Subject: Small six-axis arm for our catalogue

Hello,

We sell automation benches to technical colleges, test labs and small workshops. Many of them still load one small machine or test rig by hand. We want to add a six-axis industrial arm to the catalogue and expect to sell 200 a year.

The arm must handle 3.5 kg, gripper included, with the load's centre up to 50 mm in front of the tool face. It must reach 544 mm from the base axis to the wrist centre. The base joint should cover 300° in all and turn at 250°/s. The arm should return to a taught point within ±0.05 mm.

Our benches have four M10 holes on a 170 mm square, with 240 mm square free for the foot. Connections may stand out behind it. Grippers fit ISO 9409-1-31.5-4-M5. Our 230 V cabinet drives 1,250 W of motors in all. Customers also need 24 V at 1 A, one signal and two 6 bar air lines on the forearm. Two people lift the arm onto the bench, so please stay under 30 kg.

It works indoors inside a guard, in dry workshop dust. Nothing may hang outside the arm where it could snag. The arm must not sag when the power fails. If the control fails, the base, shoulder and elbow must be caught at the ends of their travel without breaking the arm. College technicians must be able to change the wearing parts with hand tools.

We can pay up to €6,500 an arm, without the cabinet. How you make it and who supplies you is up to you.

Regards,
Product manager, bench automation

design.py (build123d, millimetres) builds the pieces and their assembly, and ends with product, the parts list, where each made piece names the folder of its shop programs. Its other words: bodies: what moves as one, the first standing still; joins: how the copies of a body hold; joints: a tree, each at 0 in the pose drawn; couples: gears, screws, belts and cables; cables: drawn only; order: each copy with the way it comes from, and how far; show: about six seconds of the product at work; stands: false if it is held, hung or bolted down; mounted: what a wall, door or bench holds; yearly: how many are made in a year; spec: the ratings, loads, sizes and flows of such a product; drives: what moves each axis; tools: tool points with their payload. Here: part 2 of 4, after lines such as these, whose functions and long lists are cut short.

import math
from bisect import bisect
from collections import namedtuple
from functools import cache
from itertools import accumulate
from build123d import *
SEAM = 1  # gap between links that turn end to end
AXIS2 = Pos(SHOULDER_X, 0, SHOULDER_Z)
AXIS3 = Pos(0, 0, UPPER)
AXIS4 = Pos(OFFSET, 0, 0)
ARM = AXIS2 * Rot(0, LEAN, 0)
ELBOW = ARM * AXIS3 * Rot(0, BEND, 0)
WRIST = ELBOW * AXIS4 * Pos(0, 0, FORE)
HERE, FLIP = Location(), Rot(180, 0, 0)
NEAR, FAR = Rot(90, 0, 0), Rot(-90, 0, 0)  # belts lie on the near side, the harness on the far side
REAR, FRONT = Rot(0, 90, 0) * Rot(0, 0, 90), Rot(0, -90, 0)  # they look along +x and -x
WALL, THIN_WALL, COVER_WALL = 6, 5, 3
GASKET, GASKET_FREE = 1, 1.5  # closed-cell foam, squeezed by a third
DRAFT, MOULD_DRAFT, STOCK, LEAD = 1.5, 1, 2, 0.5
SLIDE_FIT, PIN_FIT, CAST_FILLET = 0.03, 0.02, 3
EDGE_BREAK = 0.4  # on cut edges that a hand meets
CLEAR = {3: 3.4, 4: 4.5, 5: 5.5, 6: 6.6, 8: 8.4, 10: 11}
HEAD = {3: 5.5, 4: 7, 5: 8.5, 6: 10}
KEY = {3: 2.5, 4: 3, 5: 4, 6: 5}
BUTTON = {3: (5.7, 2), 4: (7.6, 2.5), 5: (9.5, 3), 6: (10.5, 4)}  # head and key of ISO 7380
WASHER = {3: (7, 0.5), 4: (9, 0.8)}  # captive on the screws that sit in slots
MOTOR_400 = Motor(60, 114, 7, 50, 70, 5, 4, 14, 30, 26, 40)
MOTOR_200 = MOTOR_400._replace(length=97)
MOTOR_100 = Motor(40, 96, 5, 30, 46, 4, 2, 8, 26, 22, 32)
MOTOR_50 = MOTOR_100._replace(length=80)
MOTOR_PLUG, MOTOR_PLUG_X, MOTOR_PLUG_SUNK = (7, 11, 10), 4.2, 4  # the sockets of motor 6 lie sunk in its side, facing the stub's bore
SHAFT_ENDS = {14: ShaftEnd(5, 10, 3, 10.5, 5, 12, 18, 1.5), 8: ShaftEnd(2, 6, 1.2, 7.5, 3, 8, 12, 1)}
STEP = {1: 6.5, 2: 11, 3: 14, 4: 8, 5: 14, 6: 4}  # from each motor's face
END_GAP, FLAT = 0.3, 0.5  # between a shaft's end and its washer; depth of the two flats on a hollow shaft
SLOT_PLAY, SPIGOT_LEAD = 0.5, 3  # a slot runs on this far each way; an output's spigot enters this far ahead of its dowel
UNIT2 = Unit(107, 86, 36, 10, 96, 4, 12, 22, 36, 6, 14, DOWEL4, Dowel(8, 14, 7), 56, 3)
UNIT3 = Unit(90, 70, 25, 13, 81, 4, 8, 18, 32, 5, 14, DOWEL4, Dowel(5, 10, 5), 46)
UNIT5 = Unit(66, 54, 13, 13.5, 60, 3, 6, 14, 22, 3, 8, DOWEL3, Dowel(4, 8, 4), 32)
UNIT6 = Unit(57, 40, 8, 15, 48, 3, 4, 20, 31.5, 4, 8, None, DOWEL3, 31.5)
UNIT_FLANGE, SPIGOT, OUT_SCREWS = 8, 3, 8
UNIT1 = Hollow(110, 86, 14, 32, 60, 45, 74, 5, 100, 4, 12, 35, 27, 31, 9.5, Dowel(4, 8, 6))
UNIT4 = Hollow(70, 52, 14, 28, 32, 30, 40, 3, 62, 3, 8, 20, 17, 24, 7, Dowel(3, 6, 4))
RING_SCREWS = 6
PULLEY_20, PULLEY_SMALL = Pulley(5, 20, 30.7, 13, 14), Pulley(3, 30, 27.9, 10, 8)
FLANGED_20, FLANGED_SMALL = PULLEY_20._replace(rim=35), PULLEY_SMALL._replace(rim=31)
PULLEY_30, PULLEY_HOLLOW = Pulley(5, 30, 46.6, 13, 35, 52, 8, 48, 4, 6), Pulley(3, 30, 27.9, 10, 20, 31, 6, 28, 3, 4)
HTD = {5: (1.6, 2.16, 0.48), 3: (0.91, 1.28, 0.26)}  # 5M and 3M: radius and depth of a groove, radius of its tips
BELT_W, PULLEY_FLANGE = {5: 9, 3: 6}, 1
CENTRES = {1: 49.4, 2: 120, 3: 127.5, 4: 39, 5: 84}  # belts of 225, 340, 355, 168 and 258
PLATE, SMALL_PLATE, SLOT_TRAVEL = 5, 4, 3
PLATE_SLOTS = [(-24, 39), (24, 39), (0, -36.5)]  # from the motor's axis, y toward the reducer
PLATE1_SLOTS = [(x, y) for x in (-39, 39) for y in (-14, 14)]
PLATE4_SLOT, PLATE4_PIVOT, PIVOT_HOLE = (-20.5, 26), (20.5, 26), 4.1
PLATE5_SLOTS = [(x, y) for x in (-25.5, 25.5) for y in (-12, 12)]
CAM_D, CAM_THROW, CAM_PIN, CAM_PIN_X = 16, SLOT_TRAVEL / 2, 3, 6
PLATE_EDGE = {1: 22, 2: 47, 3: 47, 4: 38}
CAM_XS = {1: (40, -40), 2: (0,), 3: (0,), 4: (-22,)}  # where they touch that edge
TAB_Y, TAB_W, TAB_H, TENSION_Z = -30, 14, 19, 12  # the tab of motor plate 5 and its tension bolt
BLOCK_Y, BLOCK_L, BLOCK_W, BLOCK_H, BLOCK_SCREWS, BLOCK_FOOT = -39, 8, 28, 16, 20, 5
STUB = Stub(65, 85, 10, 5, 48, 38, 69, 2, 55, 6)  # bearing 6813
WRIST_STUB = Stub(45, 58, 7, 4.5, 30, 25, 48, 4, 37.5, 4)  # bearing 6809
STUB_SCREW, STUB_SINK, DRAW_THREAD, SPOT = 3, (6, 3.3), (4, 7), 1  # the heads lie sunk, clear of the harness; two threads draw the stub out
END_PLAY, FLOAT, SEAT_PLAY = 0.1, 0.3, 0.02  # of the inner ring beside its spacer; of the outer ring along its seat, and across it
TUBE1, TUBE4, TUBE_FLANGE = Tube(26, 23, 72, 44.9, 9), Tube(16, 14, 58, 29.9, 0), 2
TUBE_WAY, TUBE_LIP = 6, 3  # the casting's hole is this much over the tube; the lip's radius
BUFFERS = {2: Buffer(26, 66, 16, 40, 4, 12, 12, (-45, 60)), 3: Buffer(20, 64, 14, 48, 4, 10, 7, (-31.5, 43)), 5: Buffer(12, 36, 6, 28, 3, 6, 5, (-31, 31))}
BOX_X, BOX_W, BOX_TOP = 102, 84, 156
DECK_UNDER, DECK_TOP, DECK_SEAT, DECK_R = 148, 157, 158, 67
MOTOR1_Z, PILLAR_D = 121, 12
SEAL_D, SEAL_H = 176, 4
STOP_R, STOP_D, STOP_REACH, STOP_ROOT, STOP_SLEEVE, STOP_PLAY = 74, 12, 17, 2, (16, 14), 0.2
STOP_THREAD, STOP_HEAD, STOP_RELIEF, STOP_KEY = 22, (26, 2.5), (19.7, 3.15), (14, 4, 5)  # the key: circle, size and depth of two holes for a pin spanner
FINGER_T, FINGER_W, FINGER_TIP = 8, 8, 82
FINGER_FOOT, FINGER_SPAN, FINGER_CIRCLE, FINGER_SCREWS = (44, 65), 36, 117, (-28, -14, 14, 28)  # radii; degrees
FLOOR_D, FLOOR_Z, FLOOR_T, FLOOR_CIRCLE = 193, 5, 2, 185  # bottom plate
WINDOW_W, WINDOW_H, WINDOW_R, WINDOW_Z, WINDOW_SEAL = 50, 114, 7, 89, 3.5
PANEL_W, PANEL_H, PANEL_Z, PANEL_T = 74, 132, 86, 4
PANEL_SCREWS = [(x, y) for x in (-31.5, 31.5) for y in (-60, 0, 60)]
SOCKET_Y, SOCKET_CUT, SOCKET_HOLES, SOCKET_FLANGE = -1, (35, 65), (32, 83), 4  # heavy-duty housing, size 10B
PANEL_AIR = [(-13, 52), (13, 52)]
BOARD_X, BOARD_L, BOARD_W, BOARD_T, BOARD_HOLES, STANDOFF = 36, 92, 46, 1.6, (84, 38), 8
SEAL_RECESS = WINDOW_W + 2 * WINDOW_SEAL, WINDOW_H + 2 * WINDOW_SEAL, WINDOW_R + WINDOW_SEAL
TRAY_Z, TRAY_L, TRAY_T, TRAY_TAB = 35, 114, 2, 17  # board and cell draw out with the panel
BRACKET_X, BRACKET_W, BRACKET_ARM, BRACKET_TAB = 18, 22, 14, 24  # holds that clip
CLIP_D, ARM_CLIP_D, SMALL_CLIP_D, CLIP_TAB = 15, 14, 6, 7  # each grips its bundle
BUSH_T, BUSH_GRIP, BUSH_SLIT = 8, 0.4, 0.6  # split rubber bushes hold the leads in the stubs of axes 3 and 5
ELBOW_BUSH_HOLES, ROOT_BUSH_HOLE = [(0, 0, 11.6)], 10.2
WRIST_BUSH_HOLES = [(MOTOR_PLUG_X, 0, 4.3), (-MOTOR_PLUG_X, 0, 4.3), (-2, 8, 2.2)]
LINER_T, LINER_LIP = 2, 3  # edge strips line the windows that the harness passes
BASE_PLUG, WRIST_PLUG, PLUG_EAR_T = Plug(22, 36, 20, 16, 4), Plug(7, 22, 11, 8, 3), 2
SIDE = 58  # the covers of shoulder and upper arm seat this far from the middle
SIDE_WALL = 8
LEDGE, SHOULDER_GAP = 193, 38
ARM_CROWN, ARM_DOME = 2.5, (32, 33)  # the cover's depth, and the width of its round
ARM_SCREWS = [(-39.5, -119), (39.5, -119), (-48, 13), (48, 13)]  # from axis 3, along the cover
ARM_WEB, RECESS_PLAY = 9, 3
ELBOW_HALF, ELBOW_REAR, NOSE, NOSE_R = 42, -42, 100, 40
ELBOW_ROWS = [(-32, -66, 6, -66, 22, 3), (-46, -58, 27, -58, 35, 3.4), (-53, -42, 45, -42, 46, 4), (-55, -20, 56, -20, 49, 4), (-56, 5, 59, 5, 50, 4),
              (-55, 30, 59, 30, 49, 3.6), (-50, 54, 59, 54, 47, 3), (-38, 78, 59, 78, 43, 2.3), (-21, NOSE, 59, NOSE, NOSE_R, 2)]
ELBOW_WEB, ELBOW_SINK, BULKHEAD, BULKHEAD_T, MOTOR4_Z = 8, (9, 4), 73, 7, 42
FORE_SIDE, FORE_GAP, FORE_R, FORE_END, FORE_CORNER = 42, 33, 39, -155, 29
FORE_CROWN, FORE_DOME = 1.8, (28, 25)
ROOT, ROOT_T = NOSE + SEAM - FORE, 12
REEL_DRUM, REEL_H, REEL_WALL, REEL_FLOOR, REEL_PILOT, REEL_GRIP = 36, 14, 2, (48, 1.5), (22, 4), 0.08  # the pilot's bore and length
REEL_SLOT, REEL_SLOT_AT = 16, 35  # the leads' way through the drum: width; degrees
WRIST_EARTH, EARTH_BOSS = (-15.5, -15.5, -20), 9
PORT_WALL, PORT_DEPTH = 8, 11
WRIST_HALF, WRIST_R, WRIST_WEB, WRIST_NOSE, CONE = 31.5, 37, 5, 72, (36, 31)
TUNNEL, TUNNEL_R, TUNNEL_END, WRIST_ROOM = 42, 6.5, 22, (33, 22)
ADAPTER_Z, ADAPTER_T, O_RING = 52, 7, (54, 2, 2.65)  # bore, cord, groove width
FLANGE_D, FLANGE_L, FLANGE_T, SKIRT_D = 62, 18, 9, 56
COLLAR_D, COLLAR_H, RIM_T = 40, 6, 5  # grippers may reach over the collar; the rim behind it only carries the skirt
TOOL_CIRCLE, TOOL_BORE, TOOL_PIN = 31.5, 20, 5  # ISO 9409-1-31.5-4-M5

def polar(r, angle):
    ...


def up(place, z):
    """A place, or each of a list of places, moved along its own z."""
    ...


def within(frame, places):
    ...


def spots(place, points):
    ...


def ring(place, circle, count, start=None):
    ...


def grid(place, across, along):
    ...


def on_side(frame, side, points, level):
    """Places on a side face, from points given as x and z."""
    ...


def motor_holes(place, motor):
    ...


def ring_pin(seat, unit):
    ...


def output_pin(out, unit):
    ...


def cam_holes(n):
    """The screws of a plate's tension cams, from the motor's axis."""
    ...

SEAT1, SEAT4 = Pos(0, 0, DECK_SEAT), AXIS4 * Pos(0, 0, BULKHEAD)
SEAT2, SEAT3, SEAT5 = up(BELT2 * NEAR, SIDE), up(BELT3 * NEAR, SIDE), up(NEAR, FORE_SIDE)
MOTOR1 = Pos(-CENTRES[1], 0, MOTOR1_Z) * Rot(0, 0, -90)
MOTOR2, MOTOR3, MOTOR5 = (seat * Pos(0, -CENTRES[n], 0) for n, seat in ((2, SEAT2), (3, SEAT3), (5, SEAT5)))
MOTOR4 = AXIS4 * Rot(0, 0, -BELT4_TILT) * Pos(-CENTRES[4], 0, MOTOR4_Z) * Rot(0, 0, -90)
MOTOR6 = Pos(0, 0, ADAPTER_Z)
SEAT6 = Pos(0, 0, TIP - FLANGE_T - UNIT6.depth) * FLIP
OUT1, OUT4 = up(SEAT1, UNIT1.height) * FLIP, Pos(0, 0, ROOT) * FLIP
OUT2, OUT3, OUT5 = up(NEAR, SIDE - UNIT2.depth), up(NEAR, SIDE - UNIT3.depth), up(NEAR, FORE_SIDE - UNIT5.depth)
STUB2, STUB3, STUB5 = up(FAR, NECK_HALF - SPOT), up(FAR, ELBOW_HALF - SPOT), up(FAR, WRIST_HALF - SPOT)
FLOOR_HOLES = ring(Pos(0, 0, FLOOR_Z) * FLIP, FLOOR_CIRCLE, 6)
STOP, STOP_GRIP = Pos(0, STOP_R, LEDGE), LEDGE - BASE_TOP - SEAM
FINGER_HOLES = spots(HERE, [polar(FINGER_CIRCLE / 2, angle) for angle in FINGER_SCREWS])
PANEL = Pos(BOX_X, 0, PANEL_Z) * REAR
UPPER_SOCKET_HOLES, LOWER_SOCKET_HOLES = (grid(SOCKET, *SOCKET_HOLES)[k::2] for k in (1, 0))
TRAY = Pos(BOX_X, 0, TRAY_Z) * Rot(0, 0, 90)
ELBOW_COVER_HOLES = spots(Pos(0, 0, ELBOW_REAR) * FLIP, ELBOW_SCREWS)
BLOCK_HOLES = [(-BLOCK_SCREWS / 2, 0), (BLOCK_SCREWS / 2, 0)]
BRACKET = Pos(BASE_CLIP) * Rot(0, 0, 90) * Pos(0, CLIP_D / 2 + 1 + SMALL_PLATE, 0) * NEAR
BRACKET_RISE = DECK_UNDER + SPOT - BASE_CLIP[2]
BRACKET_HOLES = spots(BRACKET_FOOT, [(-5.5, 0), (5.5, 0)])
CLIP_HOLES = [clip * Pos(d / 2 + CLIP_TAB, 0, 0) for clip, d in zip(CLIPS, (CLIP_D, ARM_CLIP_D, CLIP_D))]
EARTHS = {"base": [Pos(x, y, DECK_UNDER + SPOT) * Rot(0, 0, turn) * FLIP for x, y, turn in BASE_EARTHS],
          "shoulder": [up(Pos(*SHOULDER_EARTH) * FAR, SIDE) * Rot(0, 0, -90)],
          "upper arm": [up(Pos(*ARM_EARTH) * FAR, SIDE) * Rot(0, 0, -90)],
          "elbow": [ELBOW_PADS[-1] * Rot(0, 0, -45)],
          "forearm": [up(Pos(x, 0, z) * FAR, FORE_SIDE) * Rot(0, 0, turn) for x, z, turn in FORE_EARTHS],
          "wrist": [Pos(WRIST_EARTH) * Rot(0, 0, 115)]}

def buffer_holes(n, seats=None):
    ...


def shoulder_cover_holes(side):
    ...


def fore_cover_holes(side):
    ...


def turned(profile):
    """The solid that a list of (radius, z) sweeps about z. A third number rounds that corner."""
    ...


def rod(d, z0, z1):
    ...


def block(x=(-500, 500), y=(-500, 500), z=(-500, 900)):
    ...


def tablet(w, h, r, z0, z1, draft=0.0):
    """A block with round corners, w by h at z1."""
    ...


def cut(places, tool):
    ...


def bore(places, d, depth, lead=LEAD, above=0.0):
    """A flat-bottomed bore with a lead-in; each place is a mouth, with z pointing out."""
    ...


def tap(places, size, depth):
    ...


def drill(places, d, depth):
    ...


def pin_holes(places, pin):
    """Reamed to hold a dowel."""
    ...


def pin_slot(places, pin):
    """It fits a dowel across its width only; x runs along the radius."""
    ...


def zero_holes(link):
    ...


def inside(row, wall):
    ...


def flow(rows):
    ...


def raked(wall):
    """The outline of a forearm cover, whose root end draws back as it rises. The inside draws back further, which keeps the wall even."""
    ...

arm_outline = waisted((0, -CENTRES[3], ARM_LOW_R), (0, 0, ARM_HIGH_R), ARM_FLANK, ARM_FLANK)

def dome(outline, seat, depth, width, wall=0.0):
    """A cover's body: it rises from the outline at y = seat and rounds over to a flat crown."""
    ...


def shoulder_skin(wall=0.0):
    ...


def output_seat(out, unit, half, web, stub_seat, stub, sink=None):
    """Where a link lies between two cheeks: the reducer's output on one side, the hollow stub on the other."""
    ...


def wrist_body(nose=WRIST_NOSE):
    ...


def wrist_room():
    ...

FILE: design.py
def make_wrist_body():
    with BuildPart() as wrist:
        add(wrist_body())
        add(wrist_room(), mode=Mode.SUBTRACT)
        output_seat(OUT5, UNIT5, 5, WRIST_WEB, STUB5, WRIST_STUB)
        bore(Pos(0, 0, WRIST_NOSE), UNIT6.flange, WRIST_NOSE - ADAPTER_Z)
        cut(HERE, tablet(TUNNEL, TUNNEL, TUNNEL_R, TUNNEL_END, ADAPTER_Z))
        tap(ring(MOTOR6, UNIT6.circle, UNIT6.screws, 0), UNIT6.screw, 9)
        bore(EARTHS["wrist"], EARTH_BOSS + 1, 0, 0, 6)
        tap(EARTHS["wrist"], 4, 7.5)
        zero_holes("wrist")
    return wrist.part


# ================================================================ covers and gaskets
# Shoulder screws bottom on the castings: they set the gaskets' squeeze, and the plastic bears only that.
COVER_GRIP, BOSS_D, SINK_D, COVER_SHANK, COVER_HOLE = 3, 8, 6, 4, CLEAR[4]  # under each screw's head; its boss; its counterbore; its shoulder and the hole for it
SHOULDER_LIP, ARM_LIP, FORE_LIP = 1, 5, 2.5  # this far above a screw's seat its counterbore opens to the flank, where the wall beside it is down to 1


def moulded(outer, inner, holes, lip=0.0):
    """A cover as its mould forms it: the outside with a counterbored hole for each screw, and the room inside round their bosses.
    Above the lip, a counterbore in a steep flank runs out sideways, so that it leaves no feather edge."""
    slope, floor, tall = math.tan(math.radians(MOULD_DRAFT)), GASKET + COVER_GRIP, 35
    seat, opening, top = ((SINK_D / 2 + 0.6 * slope * z, floor + z) for z in (0, lip, tall))
    sink = turned([(0, 0), (COVER_HOLE / 2, 0), (COVER_HOLE / 2, floor), seat, top, (0, floor + tall)])
    boss = turned([(0, 0), (BOSS_D / 2, 0), (BOSS_D / 2 + 2 * slope * tall, tall), (0, tall)])
    if lip:
        mouth = Wire.make_polygon([(0, side * r, z) for side in (1, -1) for r, z in (opening, top)[::side]])
        sink = sink.fuse(Solid.extrude(Face(mouth), (BOSS_D, 0, 0)))
    sinks = [sink.moved(hole * Rot(0, 0, 180 * (hole.position.X < 0))) for hole in holes]
    return outer.cut(*sinks), inner.cut(*(boss.moved(hole) for hole in holes))


def shell(outside, room):
    with BuildPart() as cover:
        add(outside)
        add(room, mode=Mode.SUBTRACT)
    return cover.part


def over_ledge(wall):
    """What lies outside the shoulder's seat and above its ledge, with draft."""
    y, z = SIDE + GASKET, LEDGE + 0.5 + wall
    side = [(y, z), (y + 50, z + 50 * math.tan(math.radians(MOULD_DRAFT))), (y + 50, 500), (y, 500)]
    return Solid.extrude(Face(Wire.make_polygon([(-200, *corner) for corner in side])), (400, 0, 0))


@cache
def shoulder_cover_forms():
    outer, inner = (shoulder_skin(wall) & over_ledge(wall) for wall in (0, COVER_WALL))
    corner = [e for e in inner.faces().sort_by(Axis.Z)[0].edges() if e.center().Y > SIDE + GASKET + 1]  # between the lower wall and the dome
    return moulded(outer, inner.fillet(COVER_WALL / 2, corner), shoulder_cover_holes(FAR), SHOULDER_LIP)


@cache
def arm_cover_forms():
    return moulded(*(dome(arm_outline, SIDE + GASKET, *ARM_DOME, wall) for wall in (0, COVER_WALL)), on_side(HERE, FAR, ARM_SCREWS, SIDE), ARM_LIP)


@cache
def forearm_cover_forms():
    return moulded(*(dome(raked(wall), FORE_SIDE + GASKET, *FORE_DOME, wall) for wall in (0, COVER_WALL)), fore_cover_holes(FAR), FORE_LIP)


@cache
def elbow_cover_forms():
    rows = []
    for row, slope in zip(ELBOW_ROWS, (70, 45, 12, 0)):  # how far the skin leans in from upright at each row
        across, rise = polar(COVER_WALL, slope)
        x0, z0, x1, z1, w, n = inside(row, across)
        rows.append((x0, z0 + rise, x1, z1 + rise, w, n))
    behind = [tablet(200, 2 * (ELBOW_HALF - wall), 1, -100, ELBOW_REAR - GASKET, -MOULD_DRAFT) for wall in (0, COVER_WALL)]
    return moulded(flow(ELBOW_ROWS) & behind[0], flow(rows) & behind[1], ELBOW_COVER_HOLES)


@cache
def make_far_shoulder_cover():
    return shell(*shoulder_cover_forms())


def make_near_shoulder_cover():
    with BuildPart() as cover:
        add(mirror(make_far_shoulder_cover(), Plane.XZ, mode=Mode.PRIVATE))
    return cover.part


@cache
def make_arm_cover():
    return shell(*arm_cover_forms())


@cache
def make_forearm_cover():
    return shell(*forearm_cover_forms())


@cache
def make_elbow_cover():
    return shell(*elbow_cover_forms())


def gasket(cover, seat):
    """A flat gasket with the outline of a cover's rim, unsqueezed, lying on z = 0; seat is its place on the casting."""
    rim = [f for f in cover.moved(seat.inverse()).faces().filter_by(GeomType.PLANE) if abs(f.center().Z - GASKET) < 0.01]
    with BuildPart() as sheet:
        extrude(max(rim, key=lambda f: f.area).moved(Pos(0, 0, -GASKET)), GASKET_FREE, dir=(0, 0, 1))
    return sheet.part


def make_shoulder_gasket():
    return gasket(make_far_shoulder_cover(), up(FAR, SIDE))


def make_arm_gasket():
    return gasket(make_arm_cover(), up(FAR, SIDE))


def make_forearm_gasket():
    return gasket(make_forearm_cover(), up(FAR, FORE_SIDE))


def make_elbow_gasket():
    return gasket(make_elbow_cover(), Pos(0, 0, ELBOW_REAR) * FLIP)


# ================================================================ turned pieces
def stub_length(s):
    return s.start + s.width + s.lip_t


STUB_GRIP, SPACER_GRIP = 0.01, 0.04  # the bearing's seat is ground this much over size; the spacer is this much under it


def stub_profile(s, stock=0.0):
    """The pilot enters the link; the bearing is pressed on against the lip; the bore's edges are broken for the harness."""
    r, pilot, seat, lip, top = s.bore / 2, (s.pilot - SLIDE_FIT) / 2, (s.bearing + STUB_GRIP) / 2 + stock, s.start + s.width, stub_length(s)
    return [(r + 0.8, -4), (pilot - LEAD, -4), (pilot, -4 + LEAD), (pilot, 0), (seat - LEAD, 0), (seat, LEAD), (seat, lip), (s.lip / 2, lip), (s.lip / 2, top - 0.3),
            (s.lip / 2 - 0.3, top), (r + 0.8, top), (r, top - 0.8), (r, -3.2)]


def stub(s):
    with BuildPart() as part:
        add(turned(stub_profile(s)))
        top = Pos(0, 0, stub_length(s))
        drill(ring(top, s.circle, s.screws), CLEAR[STUB_SCREW], stub_length(s) + 0.5)
        bore(ring(top, s.circle, s.screws), *STUB_SINK, 0)
        tap(ring(top, s.circle, 2, 0), *DRAW_THREAD)
    return part.part


def make_stub():
    return stub(STUB)


def make_wrist_stub():
    return stub(WRIST_STUB)


def spacer_profile():
    r, outer, top = (STUB.bearing + STUB_GRIP - SPACER_GRIP) / 2, STUB.lip / 2, STUB.start - END_PLAY
    return [(r + 0.3, 0), (outer - 0.3, 0), (outer, 0.3), (outer, top - 0.3), (outer - 0.3, top), (r + 0.3, top), (r, top - 0.3), (r, 0.3)]


def make_spacer():
    """Pressed on after the bearing, it shuts the inner ring in against the stub's lip."""
    with BuildPart() as spacer:
        add(turned(spacer_profile()))
    return spacer.part


def tube_profile(t):
    r, end, neck, top = t.bore / 2, TUBE_FLANGE - t.length, (t.outer + TUBE_WAY - 1) / 2, TUBE_FLANGE + t.mouth
    mouth = [(neck, TUBE_FLANGE), (neck, top - LEAD), (neck - LEAD, top), (r, top, TUBE_LIP)] if t.mouth else [(r + 1, top), (r, top - 1)]
    return [(r + 0.4, end), (t.outer / 2 - 0.3, end), (t.outer / 2, end + 0.3), (t.outer / 2, 0), (t.flange / 2, 0), (t.flange / 2, TUBE_FLANGE - 0.3),
            (t.flange / 2 - 0.3, TUBE_FLANGE), *mouth, (r, end + 0.4)]


def make_base_tube():
    with BuildPart() as tube:
        add(turned(tube_profile(TUBE1)))
    return tube.part


def make_elbow_tube():
    with BuildPart() as tube:
        add(turned(tube_profile(TUBE4)))
    return tube.part


def reel_profile():
    (floor, floor_t), (hole, pilot_l) = REEL_FLOOR, REEL_PILOT
    r, pilot, drum, inner = hole / 2, (WRIST_STUB.bore + REEL_GRIP) / 2, REEL_DRUM / 2, REEL_DRUM / 2 - REEL_WALL
    return [(r + 0.3, -pilot_l), (pilot - LEAD, -pilot_l), (pilot, LEAD - pilot_l), (pilot, 0), (floor / 2 - 0.3, 0), (floor / 2, 0.3), (floor / 2, floor_t - LEAD),
            (floor / 2 - LEAD, floor_t), (drum, floor_t), (drum, REEL_H - LEAD), (drum - LEAD, REEL_H), (inner + LEAD, REEL_H), (inner, REEL_H - LEAD), (inner, floor_t),
            (r + 1, floor_t), (r, floor_t - 1), (r, 0.3 - pilot_l)]


def make_wrist_reel():
    """The drum is the tightest bend that the wrist's harness takes."""
    with BuildPart() as reel:
        add(turned(reel_profile()))
        with Locations((0, 0, REEL_FLOOR[1])):
            Box(REEL_DRUM, REEL_SLOT, REEL_H, align=(Align.MIN, Align.CENTER, Align.MIN), mode=Mode.SUBTRACT)
    return reel.part


STOP_KEY_HOLES = ring(HERE, STOP_KEY[0], 2, 0)


def stop_pin_profile(relieved=True):
    (head, under), (relief, width), r, thread, tip = STOP_HEAD, STOP_RELIEF, STOP_D / 2, STOP_THREAD / 2, -STOP_GRIP - STOP_REACH
    neck = [(thread, -under - width), (relief / 2, -under - width), (relief / 2, -under)] if relieved else [(thread, -under)]
    return [(0, tip), (r - 1, tip), (r, tip + 1), (r, -STOP_GRIP, STOP_ROOT), (thread - 1, -STOP_GRIP), (thread, 1 - STOP_GRIP), *neck,
            (head / 2, -under), (head / 2, -LEAD), (head / 2 - LEAD, 0), (0, 0)]


def make_stop_pin():
    with BuildPart() as pin:
        add(turned(stop_pin_profile()))
        drill(STOP_KEY_HOLES, *STOP_KEY[1:])
    return pin.part


def adapter_profile():
    r, outer = MOTOR_50.pilot / 2, (UNIT6.flange - SLIDE_FIT) / 2
    return [(r + 0.3, 0), (outer - LEAD, 0), (outer, LEAD), (outer, ADAPTER_T - 0.3), (outer - 0.3, ADAPTER_T), (r + 0.3, ADAPTER_T), (r, ADAPTER_T - 0.3), (r, 0.3)]


def make_adapter():
    """Centres motor 6 on its reducer, and seals the wrist with an O-ring. It stays bare, to carry the motor's earth to the wrist."""
    # Its face against the reducer is sealed by a film of flange sealant, which is left off
    seat, _, width = O_RING
    with BuildPart() as adapter:
        add(turned(adapter_profile()))
        with Locations((0, 0, ADAPTER_T / 2)):
            Cylinder(UNIT6.flange / 2, width, mode=Mode.SUBTRACT)
        add(rod(seat, 1, ADAPTER_T - 1) - rod(MOTOR_50.pilot, 0, ADAPTER_T))
        drill(ring(Pos(0, 0, ADAPTER_T), UNIT6.circle, UNIT6.screws, 0), CLEAR[UNIT6.screw], ADAPTER_T + 1)
        tap(motor_holes(Pos(0, 0, ADAPTER_T), MOTOR_50), MOTOR_50.screw, ADAPTER_T + 1.5)
    return adapter.part


TOOL_PIN_HOLE, *FLANGE_HOLES = ring(HERE, TOOL_CIRCLE, 4, 0)
TOOL_HOLES, FLANGE_SINK_D, FLANGE_SINK = ring(HERE, TOOL_CIRCLE, 4), 8, 4.5
FLANGE_PIN = Rot(0, 0, 22.5) * Pos(UNIT6.pin_circle / 2, 0, -FLANGE_T) * FLIP  # a blind radial slot, from behind


def flange_profile():
    r, skirt, outer, collar = TOOL_BORE / 2, SKIRT_D / 2, FLANGE_D / 2, COLLAR_D / 2
    rim, under, seat = -COLLAR_H, -COLLAR_H - RIM_T, UNIT6.body / 2 + 1  # the seat clears the reducer's output
    return [(skirt + 0.3, -FLANGE_L), (outer - 0.3, -FLANGE_L), (outer, 0.3 - FLANGE_L), (outer, rim - LEAD), (outer - LEAD, rim), (collar, rim), (collar, -LEAD),
            (collar - LEAD, 0), (r + LEAD, 0), (r, -LEAD), (r, 0.3 - FLANGE_T), (r + 0.3, -FLANGE_T), (seat, -FLANGE_T), (seat, under), (skirt, under), (skirt, 0.3 - FLANGE_L)]


def make_tool_flange():
    with BuildPart() as flange:
        add(turned(flange_profile()))
        tap(TOOL_HOLES, 5, FLANGE_T + 2)
        drill(TOOL_PIN_HOLE, TOOL_PIN, FLANGE_T + 2)
        bore(FLANGE_HOLES, FLANGE_SINK_D, FLANGE_SINK, EDGE_BREAK)
        half = (FLANGE_SINK_D - 1) / 2  # the counterbores open through the collar's side, which leaves no feather edge
        cut([Rot(0, 0, angle) for angle in (90, 180, 270)], block((TOOL_CIRCLE / 2, COLLAR_D / 2 + 1), (-half, half), (-FLANGE_SINK, 1)))
        drill(FLANGE_HOLES, CLEAR[UNIT6.out_screw], FLANGE_T + 1)
        bore([*TOOL_HOLES, TOOL_PIN_HOLE], TOOL_PIN, 2 * EDGE_BREAK, EDGE_BREAK)
        pin_slot(FLANGE_PIN, UNIT6.out_pin)
        zero_holes("flange")
    return flange.part


# ================================================================ plates
def plate_blank(corners, motor, slots, screw, notch=None):
    """A motor plate in the flat: the motor's pilot, and slots in which it slides to tension the belt."""
    with BuildSketch() as blank:
        Polygon(*[c[:2] for c in corners], align=None)
        for x, y, r in corners:
            fillet(blank.vertices().sort_by_distance((x, y, 0))[0], r)
        Circle(motor.pilot / 2 + 0.15, mode=Mode.SUBTRACT)
        with Locations(*slots):
            SlotCenterToCenter(SLOT_TRAVEL, CLEAR[screw] + 0.5 * (screw > 3), rotation=90, mode=Mode.SUBTRACT)
        if notch:
            with Locations(notch[:2]):
                SlotCenterToCenter(6, notch[2], rotation=90, mode=Mode.SUBTRACT)
    return blank.sketch


def both_sides(corners):
    return corners + [(-x, y, r) for x, y, r in corners[::-1]]


def motor_plate_blank():
    """Its rounded end stays inside the arm's cover over the slots' whole travel."""
    x, y = PLATE_SLOTS[2]
    return plate_blank(both_sides([(7, -39, 8), (20, -34.2, 8), (31, -25.2, 7), (31, PLATE_EDGE[2], 4)]), MOTOR_400, PLATE_SLOTS[:2], 4, (x, y - 1.5, 5))


def base_motor_plate_blank():
    edge = PLATE_EDGE[1]
    return plate_blank(both_sides([(24, -31, 6), (46, -20, 4), (46, edge, 3), (34, edge, 2), (27, 31, 4)]), MOTOR_400, PLATE1_SLOTS, 4)


def elbow_motor_plate_blank():
    edge = PLATE_EDGE[4]
    corners = [(21.5, -21, 3), (25.8, 16, 6), (25.8, 29, 4), (22, edge, 2), (-25.8, edge, 2), (-25.8, 16, 6), (-20, 4, 6), (-20, -21, 4)]
    return plate_blank(corners, MOTOR_100, [PLATE4_SLOT], 4, (0, CENTRES[4] + 3, 22))


def wrist_motor_plate_blank(tab=0.0):
    """tab: the length in the flat beyond the start of the bend."""
    start = TAB_Y + 2 * SMALL_PLATE
    with BuildSketch() as blank:
        add(plate_blank(both_sides([(30, start + 2, 3), (30, 22, 3)]), MOTOR_100, PLATE5_SLOTS, 3))
        with Locations((0, start + 3)):
            Rectangle(TAB_W, 3 + tab, align=(Align.CENTER, Align.MAX))
    return blank.sketch


def motor_plate(blank, motor, thickness):
    with BuildPart() as plate:
        extrude(blank, thickness, dir=(0, 0, 1))
        tap(motor_holes(Pos(0, 0, thickness), motor), motor.screw, thickness + 2)
    return plate.part


def make_motor_plate():
    return motor_plate(motor_plate_blank(), MOTOR_400, PLATE)


def make_base_motor_plate():
    return motor_plate(base_motor_plate_blank(), MOTOR_400, PLATE)


PIVOT = Pos(*PLATE4_PIVOT, SMALL_PLATE)


def make_elbow_motor_plate():
    with BuildPart() as plate:
        add(motor_plate(elbow_motor_plate_blank(), MOTOR_100, SMALL_PLATE))
        drill(PIVOT, PIVOT_HOLE, SMALL_PLATE + 1)
    return plate.part


CAM_HOLES = [(Pos(0, 0, PLATE), CLEAR[4]), (Pos(CAM_PIN_X, 0, PLATE), CAM_PIN)]


def cam_blank():
    with BuildSketch() as blank:
        with Locations((CAM_THROW, 0)):
            Circle(CAM_D / 2)
    return blank.sketch


def make_tension_cam():
    with BuildPart() as cam:
        extrude(cam_blank(), PLATE)
        for mouth, d in CAM_HOLES:
            drill(mouth, d, PLATE + 1)
    return cam.part


def finger_blank():
    """A foot that runs round reducer 1, and the finger, which widens to its root as far as the pin's sleeve allows."""
    inner, outer = FINGER_FOOT
    with BuildSketch() as blank:
        with BuildLine():
            foot, rim = (CenterArc((0, 0), r, -FINGER_SPAN, 2 * FINGER_SPAN) for r in FINGER_FOOT)
            Line(foot @ 0, rim @ 0)
            Line(foot @ 1, rim @ 1)
        make_face()
        with Locations((FINGER_TIP, 0)):
            Rectangle(FINGER_TIP - (inner + outer) / 2, FINGER_W, align=(Align.MAX, Align.CENTER))
        fillet([v for v in blank.vertices() if abs(v.Y) > FINGER_W or v.X > outer], 2.5)
        fillet([v for v in blank.vertices() if abs(v.Y) < FINGER_W and v.X < outer], STOP_SLEEVE[0] / 2)
    return blank.sketch


def make_stop_finger():
    with BuildPart() as finger:
        extrude(finger_blank(), FINGER_T, dir=(0, 0, 1))
        drill(up(FINGER_HOLES, FINGER_T), CLEAR[6], FINGER_T + 1)
    return finger.part


def split_bush(stub, holes):
    """Each hole is slit to the rim, so that the bush goes round leads that are already threaded."""
    with BuildPart() as bush:
        with BuildSketch():
            Circle((stub.bore + BUSH_GRIP) / 2)
            for x, y, d in holes:
                with Locations(Pos(x, y) * Rot(0, 0, math.degrees(math.atan2(y, x)))):
                    Circle(d / 2, mode=Mode.SUBTRACT)
                    Rectangle(stub.bore, BUSH_SLIT, align=(Align.MIN, Align.CENTER), mode=Mode.SUBTRACT)
        extrude(amount=BUSH_T)
    return bush.part


def make_elbow_bush():
    return split_bush(STUB, ELBOW_BUSH_HOLES)


def make_wrist_bush():
    return split_bush(WRIST_STUB, WRIST_BUSH_HOLES)


TAB_HOLE = Pos(0, TAB_Y, TENSION_Z) * NEAR


def bent_tab(width, height, t=SMALL_PLATE):
    """A tab bent up from a plate that lies toward +y; its outer face is y = 0."""
    with BuildPart() as tab:
        with BuildSketch(Plane.YZ):
            with Locations((2 * t, 2 * t)):
                Circle(2 * t)
                Circle(t, mode=Mode.SUBTRACT)
                Rectangle(2 * t, 2 * t, align=Align.MAX, mode=Mode.INTERSECT)
            with Locations((0, 2 * t)):
                Rectangle(t, height - 2 * t, align=Align.MIN)
        extrude(amount=width / 2, both=True)
    return tab.part.solid()


def make_wrist_motor_plate():
    with BuildPart() as plate:
        add(motor_plate(wrist_motor_plate_blank(), MOTOR_100, SMALL_PLATE))
        add(bent_tab(TAB_W, TAB_H).moved(Pos(0, TAB_Y, 0)))
        tap(TAB_HOLE, 3, SMALL_PLATE + 1)
    return plate.part


BRACKET_TAP = BRACKET.inverse() * CLIP_HOLES[2]


def bracket_blank(tab=0.0):
    """tab: the length in the flat beyond the start of the bend."""
    x0, x1, y, top = BRACKET_X - BRACKET_W / 2, BRACKET_X + BRACKET_W / 2, BRACKET_ARM / 2, BRACKET_RISE - 2 * SMALL_PLATE + tab
    with BuildSketch() as blank:
        Polygon((-y, -y), (x1, -y), (x1, top), (x0, top), (x0, y), (-y, y), align=None)
        fillet([v for v in blank.vertices() if v.Y < y + 1], 4)
    return blank.sketch


def make_harness_bracket():
    with BuildPart() as bracket:
        extrude(bracket_blank(), SMALL_PLATE, dir=(0, 0, 1))
        add(bent_tab(BRACKET_W, BRACKET_TAB).moved(Pos(BRACKET_X, BRACKET_RISE, 0) * Rot(0, 0, 180)))
        drill(up(BRACKET_HOLES, SMALL_PLATE), CLEAR[4], SMALL_PLATE + 1)
        tap(BRACKET_TAP, 4, SMALL_PLATE + 2)
    return bracket.part


POST_W, BLOCK_BOLT = 12, Pos(0, -BLOCK_L / 2, TENSION_Z) * NEAR


def make_tension_block():
    with BuildPart() as part:
        Box(BLOCK_W, BLOCK_L, BLOCK_FOOT, align=(Align.CENTER, Align.CENTER, Align.MIN))
        Box(POST_W, BLOCK_L, BLOCK_H, align=(Align.CENTER, Align.CENTER, Align.MIN))
        drill(spots(Pos(0, 0, BLOCK_FOOT), BLOCK_HOLES), CLEAR[3], BLOCK_FOOT + 1)
        drill(BLOCK_BOLT, CLEAR[3], BLOCK_L + 1)
    return part.part


STANDOFF_HOLE, CLINCH_HOLE = 4.2, 5.4
STANDOFFS = grid(Pos(0, BOX_X - BOARD_X, 0), *BOARD_HOLES[::-1])

CLINCH_NUTS = [TRAY.inverse() * up(hole, -PANEL_T - TRAY_T) * FLIP for hole in LOWER_SOCKET_HOLES]


def tray_blank(tab=0.0):
    """tab: the length in the flat beyond the start of the bend."""
    with BuildSketch() as blank:
        with Locations((0, TRAY_L)):
            Rectangle(BOARD_W, TRAY_L - 2 * TRAY_T + tab, align=(Align.CENTER, Align.MAX))
        fillet(blank.vertices().group_by(Axis.Y)[-1], 3)
    return blank.sketch


def make_board_tray():
    with BuildPart() as tray:
        extrude(tray_blank(), TRAY_T)
        add(bent_tab(BOARD_W, TRAY_TAB, TRAY_T))
        drill(up(STANDOFFS, TRAY_T), STANDOFF_HOLE, TRAY_T + 1)
        drill(CLINCH_NUTS, CLINCH_HOLE, TRAY_T + 1)
    return tray.part


def bottom_plate_blank():
    with BuildSketch() as blank:
        Circle(FLOOR_D / 2)
        with Locations(*[(hole.position.X, hole.position.Y) for hole in FLOOR_HOLES]):
            Circle(CLEAR[3] / 2, mode=Mode.SUBTRACT)
    return blank.sketch


def make_bottom_plate():
    with BuildPart() as plate:
        extrude(bottom_plate_blank(), FLOOR_T)
    return plate.part


SOCKET_TAPS, PANEL_PORTS = within(PANEL.inverse(), UPPER_SOCKET_HOLES), spots(Pos(0, 0, PANEL_T), PANEL_AIR)


def panel_blank():
    with BuildSketch() as blank:
        RectangleRounded(PANEL_W, PANEL_H, 5)
        with Locations(*PANEL_SCREWS, *[tuple(hole.position)[:2] for hole in within(PANEL.inverse(), LOWER_SOCKET_HOLES)]):
            Circle(CLEAR[4] / 2, mode=Mode.SUBTRACT)
        with Locations(*PANEL_AIR):
            Circle(CLEAR[8] / 2, mode=Mode.SUBTRACT)
        with Locations((0, SOCKET_Y)):
            RectangleRounded(*SOCKET_CUT, 2, mode=Mode.SUBTRACT)
    return blank.sketch


def make_connector_panel():
    with BuildPart() as panel:
        extrude(panel_blank(), PANEL_T)
        tap(SOCKET_TAPS, 4, PANEL_T + 2)
    return panel.part


def make_panel_gasket():
    with BuildPart() as sheet:
        with BuildSketch():
            RectangleRounded(*SEAL_RECESS)
            RectangleRounded(WINDOW_W, WINDOW_H, WINDOW_R, mode=Mode.SUBTRACT)
        extrude(amount=GASKET_FREE)
    return sheet.part


CABINET_PLUG, ENCODER_PLUGS = (-10, -19), [(-30 + 7 * k, -5) for k in range(6)]
CELL, CELL_PEGS = (8, 13.3), [(23.25, -6), (-23.25, 6)]


def make_encoder_board():
    """Passes each encoder's pair to the cabinet, earths their screens, and feeds all six from the back-up cell; a capacitor bridges a change of cell."""
    with BuildPart() as board:
        with BuildSketch():
            Rectangle(BOARD_L, BOARD_W)
            with GridLocations(*BOARD_HOLES, 2, 2):
                Circle(1.6, mode=Mode.SUBTRACT)
            with Locations(*[(CELL[0] + x, CELL[1] + y) for x, y in CELL_PEGS]):
                Circle(1.3, mode=Mode.SUBTRACT)
        extrude(amount=BOARD_T)
    return board.part


# ================================================================ bought pieces
PLAY = 0.05  # between the parts of one unit


@cache
def make_screw(size, length, standard="ISO4762"):
    """standard: also "washer", with a captive one, and "shoulder", for the covers."""
    with BuildPart() as screw:
        tip, (head, key) = [(0, -length), (size * 0.38, -length), (size / 2, size * 0.12 - length), (size / 2, 0)], BUTTON[size]
        if standard == "ISO7380":
            height = 0.55 * size
            add(turned([*tip, (head / 2, 0), (head / 2, 0.25), (0.4 * head, 0.7 * height), (0.4 * size, height), (0, height)]))
        else:
            washer, under = WASHER[size] if standard == "washer" else (0, 0)
            height, key = under + size, KEY[size]
            add(turned([*tip, (HEAD[size] / 2, 0), (HEAD[size] / 2, height - 0.1 * size), (0.45 * HEAD[size], height), (0, height)]))
            if washer:
                add(rod(washer, 0, under))
            if standard == "shoulder":
                add(rod(COVER_SHANK, -GASKET - COVER_GRIP, 0))
        with BuildSketch(Plane.XY.offset(height)):
            RegularPolygon(key / 2, 6, major_radius=False)
        extrude(amount=-0.55 * min(height, size), mode=Mode.SUBTRACT)
    return screw.part


@cache
def make_set_screw(size, length):
    with BuildPart() as screw:
        add(turned([(0, -length), (size * 0.38, -length), (size / 2, size * 0.12 - length), (size / 2, 0), (0, 0)]))
        with BuildSketch():
            RegularPolygon(size / 4, 6, major_radius=False)
        extrude(amount=-size / 2, mode=Mode.SUBTRACT)
    return screw.part


def keyway(d, z0, z1, play=0.2):
    k = SHAFT_ENDS[d]
    return block((d / 2 - k.sunk, d / 2 - k.sunk + k.key + play), (-k.key / 2, k.key / 2), (z0, z1))


def end_thread(d, step):
    """Mouth, size and depth of the thread in a shaft's end."""
    k = SHAFT_ENDS[d]
    return Pos(0, 0, step + k.seat - END_GAP), k.screw, k.screw_length


def keyed_shaft(d, step):
    mouth, size, depth = end_thread(d, step)
    add(rod(d, step, mouth.position.Z))
    add(keyway(d, step, mouth.position.Z), mode=Mode.SUBTRACT)
    bore(mouth, size, depth, 0)


def keyed_bore(place, d, length):
    """A hub's bore from the face that lies on the step, with its keyway and a recess for the end washer."""
    k = SHAFT_ENDS[d]
    for tool in (rod(d, 0, length), keyway(d, 0, length), rod(k.washer + 1, k.seat, length)):
        cut(place, tool)


@cache
def make_key(d):
    with BuildPart() as key:
        add(keyway(d, 0, SHAFT_ENDS[d].key_length, 0))
    return key.part


@cache
def make_end_washer(d):
    k = SHAFT_ENDS[d]
    return bush(k.washer, k.screw + 0.3, k.washer_t)


def set_screw_holes(p):
    """The mouths of a hub's two threads, a quarter turn apart."""
    return [Rot(0, 0, angle) * Pos(p.hub_d / 2, 0, p.width + p.hub / 2) * REAR for angle in (0, 90)]


@cache
def make_pulley(p):
    groove, depth, tip = HTD[p.pitch]
    with BuildPart() as wheel:
        with BuildSketch() as teeth:
            Circle(p.outer / 2)
            with PolarLocations(p.outer / 2 - depth + groove, p.teeth):
                Circle(groove, mode=Mode.SUBTRACT)
            fillet([v for v in teeth.vertices() if math.hypot(v.X, v.Y) > p.outer / 2 - 0.01], tip)
        extrude(amount=p.width)
        if p.rim:
            add([rod(p.rim, 0, PULLEY_FLANGE), rod(p.rim, p.width - PULLEY_FLANGE, p.width)])
        if p.hub:
            add(rod(p.hub_d, p.width, p.width + p.hub))
            cut(HERE, rod(p.bore, 0, p.width + p.hub))
            cut(set_screw_holes(p), rod(p.screw, (p.bore - p.hub_d) / 2 - 1, 0))
        else:
            keyed_bore(HERE, p.bore, p.width)
    return wheel.part


def make_motor_plug():
    with BuildPart() as plug:
        add(tablet(*MOTOR_PLUG[:2], 1, -MOTOR_PLUG[2], 0))
    return plug.part


def motor_body(m, z0, z1):
    """A length of the square frame, relieved at its corners for the screws."""
    notch = m.circle / 2 * math.sqrt(0.5) - HEAD[m.screw] / 2 - 1
    with BuildPart() as body:
        with BuildSketch(Plane.XY.offset(z0)) as outline:
            Rectangle(m.frame, 2 * notch)
            Rectangle(2 * notch, m.frame)
            fillet(outline.vertices(), m.frame / 30)
        extrude(amount=z1 - z0)
    return body.part.solid()


def brake_top(m):
    return m.cap + m.brake - m.length


def plugs(m):
    """Where the power and brake lead, and the encoder's lead, leave their keyed plugs. Those of motor 6 are pushed in through the stub, after it."""
    if m == MOTOR_50:
        return [Pos(x, m.frame / 2 - MOTOR_PLUG_SUNK + MOTOR_PLUG[2], -ADAPTER_Z) * FAR for x in (MOTOR_PLUG_X, -MOTOR_PLUG_X)]
    if m == MOTOR_200:
        return [Pos(x, 0, -m.length - 6) * FLIP for x in (6, -6)]
    big = m.frame > 40
    return [Pos(x * (6 if big else 4.2), m.frame / 2 - big, m.cap - m.length - (9 if big else 5)) * FAR for x in (-1, 1)]


@cache
def make_stator(m):
    r = m.shaft / 2 + 1.5
    with BuildPart() as stator:
        with BuildSketch():
            Rectangle(m.frame, m.frame)
            Circle(m.circle / 2 + m.screw - 0.5, mode=Mode.INTERSECT)
        extrude(amount=-m.flange)
        add([motor_body(m, brake_top(m), -m.flange), rod(m.pilot - SLIDE_FIT, 0, 2.5)])
        add([rod(2 * r, -m.length, 3), rod(m.frame / 2, brake_top(m) + 4, -m.flange - 3)], mode=Mode.SUBTRACT)
        drill(motor_holes(HERE, m), CLEAR[m.screw], m.flange + 0.5)
    return stator.part


@cache
def make_brake(m):
    with BuildPart() as brake:
        add(motor_body(m, m.cap - m.length, brake_top(m)))
        add([rod(m.shaft + 3, -m.length, 0), rod(0.7 * m.frame, brake_top(m) - 9, brake_top(m) - 5)], mode=Mode.SUBTRACT)
        if m == MOTOR_50:
            cut(plugs(m), make_motor_plug())
    return brake.part


@cache
def make_encoder(m):
    with BuildPart() as encoder:
        add(rod(m.cap_d, -m.length, m.cap - m.length))
        chamfer(encoder.edges().group_by(Axis.Z)[0], 4)
        if m != MOTOR_50:
            add([block((-m.frame / 12, m.frame / 12), (-m.frame / 12, m.frame / 12), (-m.frame / 5, 0)).moved(p) for p in plugs(m)])
        add(rod(m.cap_d / 2, m.cap - m.length - 12, 0), mode=Mode.SUBTRACT)
    return encoder.part


def make_rotor(m, step):
    """Shaft, magnets, brake disc and encoder disc."""
    r, top, end = m.shaft / 2 + 1.5 - PLAY, brake_top(m), m.cap - m.length
    with BuildPart() as rotor:
        add([rod(2 * r, end - 10, step), rod(m.frame / 2 - 1, top + 4 + PLAY, -m.flange - 3 - PLAY),
             rod(0.7 * m.frame - 2, top - 8.7, top - 5.3), rod(m.cap_d / 2 - 1, end - 10, end - 8)])
        keyed_shaft(m.shaft, step)
    return rotor.part


def output_holes(u):
    return ring(Pos(0, 0, -u.depth) * FLIP, u.out_circle, OUT_SCREWS)


def output_thread(u):
    return 1.5 * u.out_screw + 2.5


@cache
def make_unit_ring(u):
    """Circular spline, cap and the crossed-roller bearing's outer ring."""
    rb, ro, rs, z = (u.body - SLIDE_FIT) / 2, u.body / 2 - 7, u.shaft / 2 + 2, -u.depth
    with BuildPart() as part:
        add(turned([(ro, z + 1), (rb - LEAD, z + 1), (rb, z + 1 + LEAD), (rb, 0), (u.flange / 2, 0), (u.flange / 2, UNIT_FLANGE), (rb - 3, UNIT_FLANGE), (rb - 4, u.cap),
                    (rs, u.cap), (rs, 7), (ro, 7), (ro, z + 8), (ro + 3, z + 5), (ro, z + 2)]))
        drill(ring(Pos(0, 0, UNIT_FLANGE), u.circle, u.screws), CLEAR[u.screw], UNIT_FLANGE + 0.5)
        if u.sink:
            bore(ring(Pos(0, 0, UNIT_FLANGE), u.circle, u.screws), HEAD[u.screw] + 0.5, u.sink, 0)
        pin_slot(ring_pin(FLIP, u), u.pin)
    return part.part


@cache
def make_unit_output(u):
    """Flexspline, and the bearing's inner ring with the output face."""
    ro, sp, z, hub = u.body / 2 - 7 - PLAY, (u.spigot - SLIDE_FIT) / 2, -u.depth, output_thread(u) + 1.5
    nose = z - (u.out_pin.length - u.out_pin.sunk) - SPIGOT_LEAD
    with BuildPart() as part:
        add(turned([(0, nose), (sp - LEAD, nose), (sp, nose + LEAD), (sp, z), (ro, z), (ro, z + 2), (ro + 3, z + 5), (ro, z + 8), (ro, 6.5), (ro - 1.5, 6.5),
                    (ro - 1.5, z + hub), (0, z + hub)]))
        bore(output_holes(u), u.out_screw, output_thread(u), 0)
        pin_slot(output_pin(Pos(0, 0, z) * FLIP, u), u.out_pin)
    return part.part


def make_unit_input(u, step):
    """Wave generator on its shaft."""
    cam, rs = u.body / 2 - 8.5 - 2 * PLAY, u.shaft / 2 + 2 - PLAY
    with BuildPart() as part:
        add([rod(2 * cam, -1, 7 - PLAY), rod(2 * rs, 0, step)])
        keyed_shaft(u.shaft, step)
    return part.part


def ring_holes(u):
    return ring(FLIP, u.circle, RING_SCREWS)


@cache
def make_hollow_ring(u):
    rb, rc, rs, z, pilot = u.ring / 2, u.circle / 2 - u.screw / 2 - 1, u.shaft / 2, u.step, (u.pilot - SLIDE_FIT) / 2
    with BuildPart() as part:
        add(turned([(rs, -4), (pilot - LEAD, -4), (pilot, LEAD - 4), (pilot, 0), (rb, 0), (rb, z + 2), (rb + 2, z + 4), (rb, z + 6), (rb, u.height - 5), (rc, u.height - 5), (rc, 2), (rs, 2)]))
        bore(ring_holes(u), u.screw, 2 * u.screw + 2, 0)
        pin_slot(ring_pin(FLIP, u), u.pin)
    return part.part


@cache
def make_hollow_output(u):
    rb, rc, rs, z, h, pilot = u.ring / 2 + PLAY, u.circle / 2 - u.screw / 2 - 1 - PLAY, u.shaft / 2, u.step, u.height, (u.top_pilot - SLIDE_FIT) / 2
    with BuildPart() as part:
        add(turned([(rb, z), (u.flange / 2, z), (u.flange / 2, h), (pilot, h), (pilot, h + SPIGOT - LEAD), (pilot - LEAD, h + SPIGOT), (rs, h + SPIGOT), (rs, h - 3), (rc - 1, h - 3),
                    (rc - 1, 3), (rc, 3), (rc, h - 5 + PLAY), (rb, h - 5 + PLAY), (rb, z + 6), (rb + 2, z + 4), (rb, z + 2)]))
        drill(ring(Pos(0, 0, h), u.out_circle, u.out_screws), CLEAR[u.out_screw], h - z + 0.5)
        pin_slot(output_pin(Pos(0, 0, h), u), u.pin)
    return part.part


@cache
def make_hollow_input(u):
    with BuildPart() as part:
        add([rod(u.shaft, -u.stub, -4.5), rod(u.shaft + 3, -u.collar, -4.5), rod(u.shaft - 2 * PLAY, -5, u.height + 2), rod(u.circle - u.screw - 4 - 4 * PLAY, 2 + PLAY, 11)])
        add(rod(u.bore, -u.stub, u.height + 2), mode=Mode.SUBTRACT)
        cut([HERE, Rot(0, 0, 90)], block((u.shaft / 2 - FLAT, u.shaft), (-u.shaft, u.shaft), (-u.stub, -u.collar)))
    return part.part


# Reducer 6 is open toward its motor, whose shaft carries the wave generator.
SPLINE6_R, HUB6 = 18, up(SEAT6.inverse() * MOTOR6, STEP[6])


def make_flange_ring():
    u, r, outer, nose = UNIT6, UNIT6.body / 2, (UNIT6.flange - SLIDE_FIT) / 2, SKIRT_D / 2 - 0.5
    with BuildPart() as part:
        add(turned([(r, 0), (nose, 0), (nose, 2), (outer, 2), (outer, u.cap - LEAD), (outer - LEAD, u.cap), (SPLINE6_R, u.cap), (SPLINE6_R, 7), (r, 7), (r, 5), (r + 1.5, 3.5), (r, 2)]))
        drill(ring(Pos(0, 0, u.cap), u.circle, u.screws, 0), CLEAR[u.screw], u.cap + 0.5)
    return part.part


OUT6 = Pos(0, 0, -UNIT6.depth) * FLIP


def make_flange_output():
    u, r, cup, sp = UNIT6, UNIT6.body / 2 - PLAY, SPLINE6_R - PLAY, (UNIT6.spigot - SLIDE_FIT) / 2
    with BuildPart() as part:
        add(turned([(0, -u.depth - 2.5), (sp - LEAD, -u.depth - 2.5), (sp, -u.depth - 2), (sp, -u.depth), (r, -u.depth), (r, 2), (r + 1.5, 3.5), (r, 5), (r, 7 - PLAY),
                    (cup, 7 - PLAY), (cup, u.cap - 0.5), (cup - 1, u.cap - 0.5), (cup - 1, 5), (0, 5)]))
        bore([OUT6 * hole for hole in FLANGE_HOLES], u.out_screw, 7, 0)
        pin_holes(up(OUT6, FLANGE_T) * FLANGE_PIN * FLIP, u.out_pin)
    return part.part


def make_flange_input():
    d, length = UNIT6.shaft, SHAFT_ENDS[UNIT6.shaft].seat + 2.5
    with BuildPart() as part:
        add([rod(d + 8, 0, length).moved(HUB6), rod(2 * (SPLINE6_R - 1 - 2 * PLAY), 3.5, length).moved(HUB6)])
        keyed_bore(HUB6, d, length)
    return part.part


def race(s, play):
    r, z = s.bearing / 2 + 0.32 * (s.outer - s.bearing) / 2 + play, s.width / 2
    return [(r, 0), (r, z - 1.5), (r - 0.8, z), (r, z + 1.5), (r, s.width)]


def revolved(profile):
    with BuildPart() as part:
        with BuildSketch(Plane.XZ):
            with BuildLine():
                Polyline(*profile, close=True)
            make_face()
        revolve(axis=Axis.Z)
    return part.part


def bush(outer, inner, length):
    return revolved([(inner / 2, 0), (outer / 2, 0), (outer / 2, length), (inner / 2, length)])


@cache
def make_inner_ring(s):
    return revolved([*race(s, 0), (s.bearing / 2 + 0.3, s.width), (s.bearing / 2, s.width - 0.3), (s.bearing / 2, 0.3), (s.bearing / 2 + 0.3, 0)])


@cache
def make_outer_ring(s):
    return revolved([*race(s, PLAY), (s.outer / 2 - 0.3, s.width), (s.outer / 2, s.width - 0.3), (s.outer / 2, 0.3), (s.outer / 2 - 0.3, 0)])


def make_belt(axis, small, large):
    # The belt's back, as it lies on the tips of the pulleys' teeth; its own teeth are left off
    width, thickness, span = BELT_W[small.pitch], small.pitch * 0.34, CENTRES[axis]
    slope = (large.outer - small.outer) / 2 / span
    with BuildPart() as belt:
        for grow, mode in ((thickness, Mode.ADD), (0, Mode.SUBTRACT)):
            r0, r1, across = small.outer / 2 + grow, large.outer / 2 + grow, math.sqrt(1 - slope ** 2)
            with BuildSketch() as loop:
                Circle(r0)
                with Locations((0, span)):
                    Circle(r1)
                Polygon((r0 * across, -r0 * slope), (r1 * across, span - r1 * slope), (-r1 * across, span - r1 * slope), (-r0 * across, -r0 * slope), align=None)
            extrude(loop.sketch, width, dir=(0, 0, 1), mode=mode)
    return belt.part


def make_socket_housing():
    with BuildPart() as housing:
        add([tablet(43, 93, 4, 0, SOCKET_FLANGE), tablet(39, 72, 4, SOCKET_FLANGE, 11)])
        add(tablet(34, 64, 2, -1, 12), mode=Mode.SUBTRACT)
        drill(grid(Pos(0, 0, SOCKET_FLANGE), *SOCKET_HOLES), CLEAR[4], SOCKET_FLANGE + 1)
        for way in (-1, 1):  # the two locking levers
            pivot = Pos(0, way * 33, 7.5) * Rot(-way * 42, 0, 0) * Rot(way * 84, 0, 0)
            bail = block((-21.5, 21.5), (-3.5, 3.5), (-2, 20)) - block((-19.4, 19.4), (-4, 4), (-3, 17))
            add(bail.moved(pivot))
    return housing.part


def make_socket_insert():
    """The robot is the load and carries the pins, sunk in a shroud; the cabinet's cable ends in sockets that a finger can't touch."""
    with BuildPart() as insert:
        add(tablet(34, 64, 2, -22, 9))
        add(tablet(31, 58, 1, -1, 9), mode=Mode.SUBTRACT)
        with Locations((0, 0, -1)):
            with GridLocations(4.6, 7.6, 6, 7):
                Cylinder(0.8, 8, align=(Align.CENTER, Align.CENTER, Align.MIN))
    return insert.part


AIR_TAIL, INLET_TAIL, USER_TAIL = 14, 17, 14


def make_air_union():
    with BuildPart() as union:
        with BuildSketch():
            RegularPolygon(5, 6, major_radius=False)
        extrude(amount=4)
        add([rod(8.5, 4, 7), rod(8, -PORT_WALL, 0), rod(6.5, -AIR_TAIL, -PORT_WALL)])
        add([rod(2.5, -AIR_TAIL, 7), rod(4, 2, 7)], mode=Mode.SUBTRACT)
    return union.part


def make_air_inlet():
    with BuildPart() as union:
        with BuildSketch():
            RegularPolygon(6, 6, major_radius=False)
        extrude(amount=5)
        add([rod(10, 5, 14), rod(8.5, 14, 17), rod(8, -10, 0), rod(6.5, -INLET_TAIL, -10)])
        add([rod(2.5, -INLET_TAIL, 17), rod(4, 4, 17)], mode=Mode.SUBTRACT)
    return union.part


def make_inlet_nut():
    with BuildPart() as nut:
        with BuildSketch():
            RegularPolygon(6.5, 6, major_radius=False)
            Circle(4, mode=Mode.SUBTRACT)
        extrude(amount=4)
    return nut.part


def make_user_socket():
    with BuildPart() as socket:
        with BuildSketch():
            RegularPolygon(7.5, 6, major_radius=False)
        extrude(amount=3)
        add([rod(13, 3, 8), rod(12, -PORT_WALL, 0), rod(9, -USER_TAIL, -PORT_WALL)])
        with Locations((0, 0, 8)):
            with PolarLocations(2.5, 3):
                Cylinder(0.6, 8, mode=Mode.SUBTRACT)
    return socket.part


def make_clip(d):
    with BuildPart() as clip:
        with BuildSketch(Plane.XZ):
            with Locations((0, d / 2 + 1)):
                Circle(d / 2 + 1)
            Rectangle(d / 2 + CLIP_TAB + 5, 2, align=Align.MIN)
            with Locations((0, d / 2 + 1)):
                Circle(d / 2, mode=Mode.SUBTRACT)
        extrude(amount=6, both=True)
        drill(Pos(d / 2 + CLIP_TAB, 0, 2), CLEAR[4], 3)
    return clip.part


LUG_T, LUG_L, LOCK_T = 0.8, 14, 1.2
LUG_MOUTH = Pos(LUG_L, 0, LOCK_T + 2.3) * REAR  # from the screw's seat


def make_earth_lug():
    with BuildPart() as lug:
        add([rod(8, 0, LUG_T), block((0, 7), (-2, 2), (0, LUG_T)), rod(4.4, 6, LUG_L).moved(Pos(0, 0, 2.3) * REAR)])
        add([rod(4.3, 0, LUG_T), rod(3.1, 8, LUG_L).moved(Pos(0, 0, 2.3) * REAR)], mode=Mode.SUBTRACT)
    return lug.part


def make_lock_washer():
    with BuildPart() as washer:
        with BuildSketch():
            Circle(4)
            Circle(2.15, mode=Mode.SUBTRACT)
            with PolarLocations(4, 8):
                Rectangle(2, 1, mode=Mode.SUBTRACT)
        extrude(amount=LOCK_T)
    return washer.part


def make_base_seal():
    """Its rim is 0.3 over size, and its lip stands 0.6 higher than the shoulder's face."""
    r, top = SEAL_D / 2 + 0.15, SEAL_H + SEAM + 0.6
    return revolved([(r - 4, 0), (r, 0), (r, SEAL_H - 1), (r - 2, SEAL_H - 1), (r - 0.5, top), (r - 1.5, top), (r - 4, SEAL_H - 1)])


def make_o_ring():
    with BuildPart() as o_ring:
        Torus((O_RING[0] + O_RING[1]) / 2, O_RING[1] / 2)
    return o_ring.part


def make_stop_sleeve():
    return bush(STOP_SLEEVE[0], STOP_D - 0.3, STOP_SLEEVE[1])


def make_root_bush():
    """It grips the leads where they enter the forearm, so that the twist of axis 4 stays off their plugs."""
    return bush(TUBE4.outer + TUBE_WAY + BUSH_GRIP, ROOT_BUSH_HOLE, ROOT_T - SPIGOT - TUBE_FLANGE - 0.5)


def make_clinch_nut():
    return revolved([(2, -0.9), (CLINCH_HOLE / 2, -0.9), (CLINCH_HOLE / 2, 0), (3.95, 0), (3.95, 2), (2, 2)])


@cache
def make_stop_pad(n):
    """Its screws clamp two bonded steel cups, which are drawn as part of it."""
    b = BUFFERS[n]
    holes = buffer_holes(n, [Pos(0, 0, b.height)])
    with BuildPart() as pad:
        with BuildSketch():
            RectangleRounded(b.length, b.width, 2)
        extrude(amount=b.height)
        bore(holes, BUTTON[b.screw][0] + 0.5, 0.75 * b.height, 0)
        drill(holes, CLEAR[b.screw], b.height + 1)
    return pad.part


def make_plug(p):
    """Both halves, mated."""
    pad = HEAD[p.screw] + 1.5
    with BuildPart() as plug:
        add([tablet(p.width, p.length, 1, 0, p.height), tablet(p.ear + pad / 2, pad, 1, 0, PLUG_EAR_T).moved(Pos(-(p.ear + pad / 2) / 2, 0, 0))])
        drill(Pos(-p.ear, 0, PLUG_EAR_T), CLEAR[p.screw], PLUG_EAR_T + 1)
    return plug.part


def make_liner(opening):
    """A strip of L section with round edges, laid round a window; its lip is glued to the milled face."""
    w, h, r = opening[2:]
    with BuildPart() as liner:
        add([tablet(w - 0.2, h - 0.2, r, -SIDE_WALL - 1, 0), tablet(w + 2 * LINER_LIP, h + 2 * LINER_LIP, r + LINER_LIP, 0, LINER_T / 2)])
        add(tablet(w - 2 * LINER_T, h - 2 * LINER_T, r - LINER_T, -SIDE_WALL - 2, LINER_T), mode=Mode.SUBTRACT)
        faces = liner.faces().sort_by(Axis.Z)
        fillet(faces[0].inner_wires()[0].edges() + faces[-1].inner_wires()[0].edges(), 0.75 * LINER_T)
    return liner.part


def make_standoff():
    return bush(STANDOFF_HOLE, 3, STANDOFF)


@cache
def make_dowel(pin):
    d, length, _ = pin
    return revolved([(0, 0), (0.4 * d, 0), (d / 2, d / 10), (d / 2, length - d / 10), (0.4 * d, length), (0, length)])


# ================================================================ the six drives, in the product's frame
AXES = {1: HERE, 2: AXIS2 * FAR, 3: ARM * AXIS3 * FAR, 4: ELBOW * AXIS4, 5: WRIST * FAR, 6: WRIST}
MOTORS = {1: MOTOR_400, 2: MOTOR_400, 3: MOTOR_200, 4: MOTOR_100, 5: MOTOR_100, 6: MOTOR_50}
PLATE_AT = {1: MOTOR1, 2: MOTOR2, 3: ARM * MOTOR3, 4: ELBOW * MOTOR4, 5: WRIST * MOTOR5, 6: WRIST * MOTOR6}
MOTOR_AT = {n: place * Rot(0, 0, 180 * (n in (2, 5))) for n, place in PLATE_AT.items()}
UNIT_AT = {1: SEAT1, 2: SEAT2, 3: ARM * SEAT3, 4: ELBOW * SEAT4, 5: WRIST * SEAT5, 6: WRIST * SEAT6}
UNITS = {1: UNIT1, 2: UNIT2, 3: UNIT3, 4: UNIT4, 5: UNIT5, 6: UNIT6}
STUB_AT = {2: ARM * STUB2, 3: ELBOW * STUB3, 5: WRIST * STUB5}
STUBS = {2: STUB, 3: STUB, 5: WRIST_STUB}
OUT_AT = {1: OUT1, 2: ARM * OUT2, 3: ELBOW * OUT3, 4: WRIST * OUT4, 5: WRIST * OUT5}
OUT_GRIP = {2: ARM_WEB, 3: ELBOW_WEB - ELBOW_SINK[1], 5: WRIST_WEB}
# Motor pulley and reducer pulley of each belt.
PULLEYS = {1: (PULLEY_20, PULLEY_30), 2: (PULLEY_20, FLANGED_20), 3: (PULLEY_20, FLANGED_20), 4: (PULLEY_SMALL, PULLEY_HOLLOW), 5: (PULLEY_SMALL, FLANGED_SMALL)}
DRIVER_AT = {n: up(MOTOR_AT[n], z) for n, z in STEP.items()}
UNIT_RISE = {1: DECK_SEAT - MOTOR1_Z, 4: BULKHEAD - MOTOR4_Z}
DRIVEN_AT = {n: up(UNIT_AT[n], STEP[n] - UNIT_RISE.get(n, 0)) for n in PULLEYS}
BELT_AT = {n: up(PLATE_AT[n], STEP[n] + (p.width - BELT_W[p.pitch]) / 2) for n, (p, _) in PULLEYS.items()}
CAM_AT = {n: [place * {1: Pos(0, 0, PLATE) * FLIP, 4: Pos(0, 0, SMALL_PLATE) * FLIP}.get(n, HERE) for place in spots(PLATE_AT[n], cam_holes(n))] for n in CAM_XS}
